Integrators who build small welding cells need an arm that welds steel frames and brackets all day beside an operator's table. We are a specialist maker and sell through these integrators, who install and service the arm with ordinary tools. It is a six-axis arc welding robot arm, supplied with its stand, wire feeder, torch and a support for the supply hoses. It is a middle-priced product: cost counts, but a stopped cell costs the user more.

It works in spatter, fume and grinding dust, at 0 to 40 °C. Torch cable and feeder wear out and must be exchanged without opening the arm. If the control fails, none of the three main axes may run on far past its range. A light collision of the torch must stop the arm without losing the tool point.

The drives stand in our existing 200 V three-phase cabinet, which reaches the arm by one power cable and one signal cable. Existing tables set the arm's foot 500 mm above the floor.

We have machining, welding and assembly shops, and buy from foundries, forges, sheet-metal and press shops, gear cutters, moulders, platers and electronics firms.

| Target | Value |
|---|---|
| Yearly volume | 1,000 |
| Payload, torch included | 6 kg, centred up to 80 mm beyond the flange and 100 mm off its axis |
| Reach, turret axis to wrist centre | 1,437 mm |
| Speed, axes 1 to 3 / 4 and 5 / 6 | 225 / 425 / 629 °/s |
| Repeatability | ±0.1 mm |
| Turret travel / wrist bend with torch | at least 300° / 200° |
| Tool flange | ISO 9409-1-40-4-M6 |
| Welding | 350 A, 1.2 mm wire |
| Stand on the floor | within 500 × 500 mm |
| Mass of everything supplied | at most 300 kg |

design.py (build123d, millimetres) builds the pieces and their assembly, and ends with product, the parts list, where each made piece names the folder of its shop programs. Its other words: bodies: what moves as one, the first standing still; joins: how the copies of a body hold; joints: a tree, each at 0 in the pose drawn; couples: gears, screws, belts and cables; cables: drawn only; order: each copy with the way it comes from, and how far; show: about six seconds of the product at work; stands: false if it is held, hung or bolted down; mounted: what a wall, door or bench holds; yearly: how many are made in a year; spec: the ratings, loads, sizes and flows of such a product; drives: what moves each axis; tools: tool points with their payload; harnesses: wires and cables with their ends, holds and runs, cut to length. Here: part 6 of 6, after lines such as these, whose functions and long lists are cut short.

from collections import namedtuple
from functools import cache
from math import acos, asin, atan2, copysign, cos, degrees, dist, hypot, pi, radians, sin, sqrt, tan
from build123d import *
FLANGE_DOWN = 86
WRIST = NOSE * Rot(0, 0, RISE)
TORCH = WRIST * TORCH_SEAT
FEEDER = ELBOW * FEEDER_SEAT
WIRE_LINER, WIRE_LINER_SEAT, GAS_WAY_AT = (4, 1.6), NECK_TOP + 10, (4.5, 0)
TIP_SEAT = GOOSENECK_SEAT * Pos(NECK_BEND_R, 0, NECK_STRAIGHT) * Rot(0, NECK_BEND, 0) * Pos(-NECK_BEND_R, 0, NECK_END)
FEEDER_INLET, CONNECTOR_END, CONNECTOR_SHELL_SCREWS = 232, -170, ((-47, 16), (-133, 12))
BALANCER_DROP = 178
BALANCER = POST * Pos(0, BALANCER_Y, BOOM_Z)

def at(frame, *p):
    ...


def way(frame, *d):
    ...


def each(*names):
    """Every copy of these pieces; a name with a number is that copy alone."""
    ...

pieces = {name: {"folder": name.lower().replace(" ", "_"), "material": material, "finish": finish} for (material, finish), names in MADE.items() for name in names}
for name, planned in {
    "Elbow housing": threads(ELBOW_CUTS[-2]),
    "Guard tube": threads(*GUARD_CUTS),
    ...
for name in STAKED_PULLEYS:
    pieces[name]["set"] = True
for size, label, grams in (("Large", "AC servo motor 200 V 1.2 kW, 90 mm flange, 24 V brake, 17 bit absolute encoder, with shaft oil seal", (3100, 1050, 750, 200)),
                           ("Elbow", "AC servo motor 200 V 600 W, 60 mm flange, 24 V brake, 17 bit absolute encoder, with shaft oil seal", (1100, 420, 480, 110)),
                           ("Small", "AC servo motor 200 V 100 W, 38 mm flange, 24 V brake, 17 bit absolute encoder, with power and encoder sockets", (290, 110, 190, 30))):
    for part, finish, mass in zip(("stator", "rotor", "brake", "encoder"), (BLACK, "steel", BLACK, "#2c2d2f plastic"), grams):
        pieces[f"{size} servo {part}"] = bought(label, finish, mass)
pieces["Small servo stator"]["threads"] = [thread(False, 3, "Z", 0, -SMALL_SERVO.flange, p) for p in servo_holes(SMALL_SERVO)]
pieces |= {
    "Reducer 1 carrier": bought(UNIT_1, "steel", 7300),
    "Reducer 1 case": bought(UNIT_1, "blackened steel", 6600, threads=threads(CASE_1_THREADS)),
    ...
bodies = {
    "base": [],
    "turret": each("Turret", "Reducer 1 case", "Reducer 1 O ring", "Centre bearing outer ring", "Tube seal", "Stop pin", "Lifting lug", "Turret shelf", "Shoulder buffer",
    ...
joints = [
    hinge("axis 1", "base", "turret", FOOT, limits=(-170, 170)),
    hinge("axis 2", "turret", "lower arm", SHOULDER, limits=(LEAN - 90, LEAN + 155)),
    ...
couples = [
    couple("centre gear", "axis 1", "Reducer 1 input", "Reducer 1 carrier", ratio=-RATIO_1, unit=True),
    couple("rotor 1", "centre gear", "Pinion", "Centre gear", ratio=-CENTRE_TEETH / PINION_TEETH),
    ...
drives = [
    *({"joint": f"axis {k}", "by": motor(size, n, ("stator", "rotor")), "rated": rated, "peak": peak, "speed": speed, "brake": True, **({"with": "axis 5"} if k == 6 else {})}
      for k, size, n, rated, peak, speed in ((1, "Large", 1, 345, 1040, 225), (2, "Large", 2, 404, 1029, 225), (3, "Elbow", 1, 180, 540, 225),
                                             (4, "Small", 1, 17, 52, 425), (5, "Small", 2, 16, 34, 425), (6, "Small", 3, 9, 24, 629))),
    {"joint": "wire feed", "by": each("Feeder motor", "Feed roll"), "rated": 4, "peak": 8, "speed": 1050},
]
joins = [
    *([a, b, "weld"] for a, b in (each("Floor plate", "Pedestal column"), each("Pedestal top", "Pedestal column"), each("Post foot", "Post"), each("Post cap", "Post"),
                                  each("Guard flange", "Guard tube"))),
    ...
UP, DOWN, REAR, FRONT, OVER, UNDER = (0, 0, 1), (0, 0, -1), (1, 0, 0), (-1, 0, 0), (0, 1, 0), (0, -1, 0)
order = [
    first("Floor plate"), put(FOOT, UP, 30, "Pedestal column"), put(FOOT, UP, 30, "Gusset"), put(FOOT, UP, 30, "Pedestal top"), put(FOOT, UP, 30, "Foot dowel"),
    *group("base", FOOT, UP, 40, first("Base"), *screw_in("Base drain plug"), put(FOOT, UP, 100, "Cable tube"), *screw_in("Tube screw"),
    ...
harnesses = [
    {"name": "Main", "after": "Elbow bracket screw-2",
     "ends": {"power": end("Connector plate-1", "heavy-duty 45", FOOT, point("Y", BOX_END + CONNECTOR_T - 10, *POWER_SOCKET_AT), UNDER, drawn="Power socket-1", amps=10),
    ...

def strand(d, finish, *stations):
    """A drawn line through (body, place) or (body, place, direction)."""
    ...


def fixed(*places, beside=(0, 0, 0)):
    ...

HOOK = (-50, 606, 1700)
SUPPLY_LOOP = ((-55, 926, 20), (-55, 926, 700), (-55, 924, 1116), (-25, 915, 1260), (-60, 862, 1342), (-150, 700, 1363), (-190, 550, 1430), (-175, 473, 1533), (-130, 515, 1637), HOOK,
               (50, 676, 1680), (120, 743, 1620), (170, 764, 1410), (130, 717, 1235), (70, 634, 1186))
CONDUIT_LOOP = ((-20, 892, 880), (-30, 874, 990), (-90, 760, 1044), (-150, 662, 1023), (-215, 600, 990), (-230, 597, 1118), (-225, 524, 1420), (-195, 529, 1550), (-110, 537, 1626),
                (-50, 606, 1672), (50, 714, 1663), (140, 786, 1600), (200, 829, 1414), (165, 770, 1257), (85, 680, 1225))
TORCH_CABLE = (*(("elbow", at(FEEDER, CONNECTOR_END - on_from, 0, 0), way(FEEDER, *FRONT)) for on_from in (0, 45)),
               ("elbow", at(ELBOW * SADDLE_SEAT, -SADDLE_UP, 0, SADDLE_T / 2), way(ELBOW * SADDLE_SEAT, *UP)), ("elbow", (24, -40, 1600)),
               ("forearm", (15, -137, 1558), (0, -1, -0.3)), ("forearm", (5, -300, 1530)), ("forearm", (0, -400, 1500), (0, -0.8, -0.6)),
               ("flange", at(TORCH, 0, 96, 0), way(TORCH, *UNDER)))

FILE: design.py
# Supply and stop circuit. Breaker, fuses, drives, contactors and supplies stand in the controller's cabinet, which is left out; its two cables end at the base's sockets.
#   200 V three-phase, from six servo drives through the power socket and harness Main: motors 1 and 2, 7 A (21 A peak); motor 3, 3.8 A (11 A);
#     motors 4 to 6, 1 A (3 A), on through the junction board and the harnesses Motor 4 and Wrist.
#     Each motor, the base, its connector plate and the lower arm have an earth wire.
#   24 V, from the six brake outputs, 0.4 A each, beside each motor's phases. The brakes close by spring.
#   5 V, 0.6 A, and six data pairs, through the signal socket, the battery board and a screened cable to each encoder; the board's 3.6 V cell keeps the turn counts.
#     The screens pass every plug and both boards, and are earthed in the cabinet through pin 17.
#   42 V, 3 A, from the feed drive, and 24 V, 0.35 A, for the gas valve and the torch's shock sensor: harness Main, the elbow's socket with its tail, and harness Feeder.
#   The pendant's two-channel stop button opens the drives' contactors and the brake outputs, and ends the arc.
#   Welding current, 350 A, gas and wire come from the cell by the post and the balancer to the feeder; the torch cable carries all three on, with the sensor's pair.
# These bought cables and hoses slide in the saddle and hang on the balancer's rope, which pays out; they are drawn through fixed points
cables = [
    strand(26, "black rubber", *TORCH_CABLE[:2]),  # it runs on to the torch inside the three leather sleeves, which are drawn solid
    strand(38, "#c9b596 leather", *TORCH_CABLE[1:5]),
    strand(50, "#3a322a leather", *TORCH_CABLE[4:7]),
    strand(42, "#b09670 leather", *TORCH_CABLE[6:]),
    *(strand(d, "black rubber", *fixed(*SUPPLY_LOOP, beside=beside), ("elbow", at(FEEDER, 208, y, z), way(FEEDER, *FRONT)))
      for d, beside, y, z in ((18, (0, 0, 0), -54, -12), (12, (14, -4, 12), -30, 4), (10, (-14, -6, -9), -30, -16))),
    strand(10, "#c8283c plastic", *fixed(*CONDUIT_LOOP), ("elbow", at(FEEDER, FEEDER_INLET, 0, 0), way(FEEDER, *FRONT))),
    strand(2, "steel", *fixed(at(BALANCER, 0, 0, -BALANCER_DROP), HOOK)),
]

SEAM = ((-22, 123, 87, 19, 36, -49), (-11, 111, 66, 10, 54, -24), (0, 109, 61, 0, 57, 0), (11, 111, 66, -10, 54, 25), (22, 123, 87, -19, 36, 49))
SERVICE_POSE = (0, 0, 0, 0, -25, 0)  # the centre of wrist and torch hangs under the bend axis, so that the torch can't swing down when a belt breaks; the forearm's one-sided weight can still swing it sideways if that is the roll belt
pose = lambda angles: {f"axis {k}": angle for k, angle in enumerate(angles, 1)}

product = {
    "name": "Six-axis arc welding robot",
    "yearly": 1000,
    "pieces": pieces,
    "bodies": bodies,
    "joins": joins,
    "joints": joints,
    "couples": couples,
    "drives": drives,
    "tools": [{"on": "Tool flange-1", "at": at(WRIST, 0, -FLANGE_DOWN, 0), "payload_kg": 6}],
    "order": order,
    "harnesses": harnesses,
    "cables": cables,
    "show": [{"move": pose(SEAM[0]), "seconds": 1.8},
             *({"move": {**pose(angles), "wire feed": 270 * k}, "seconds": 0.7, "steady": True} for k, angles in enumerate(SEAM[1:], 1)),
             {"move": pose([0] * 6), "seconds": 1.8},
             {"move": pose(SERVICE_POSE), "seconds": 1},
             {"move": pose([0] * 6), "seconds": 1}],
    "stands": False,
    "mounted": each("Floor plate", "Post foot"),
    "spec": {"grams": 260000,
             "mates": [["Tool flange-1", "PCD 40"]],
             "flows": [{"of": "shielding gas", "bar": 0.2, "in": at(TORCH, GAS_WAY_AT[0], 80, 0), "out": at(TORCH * TIP_SEAT, 6.2, 0, 32), "bore": 1}]},
}
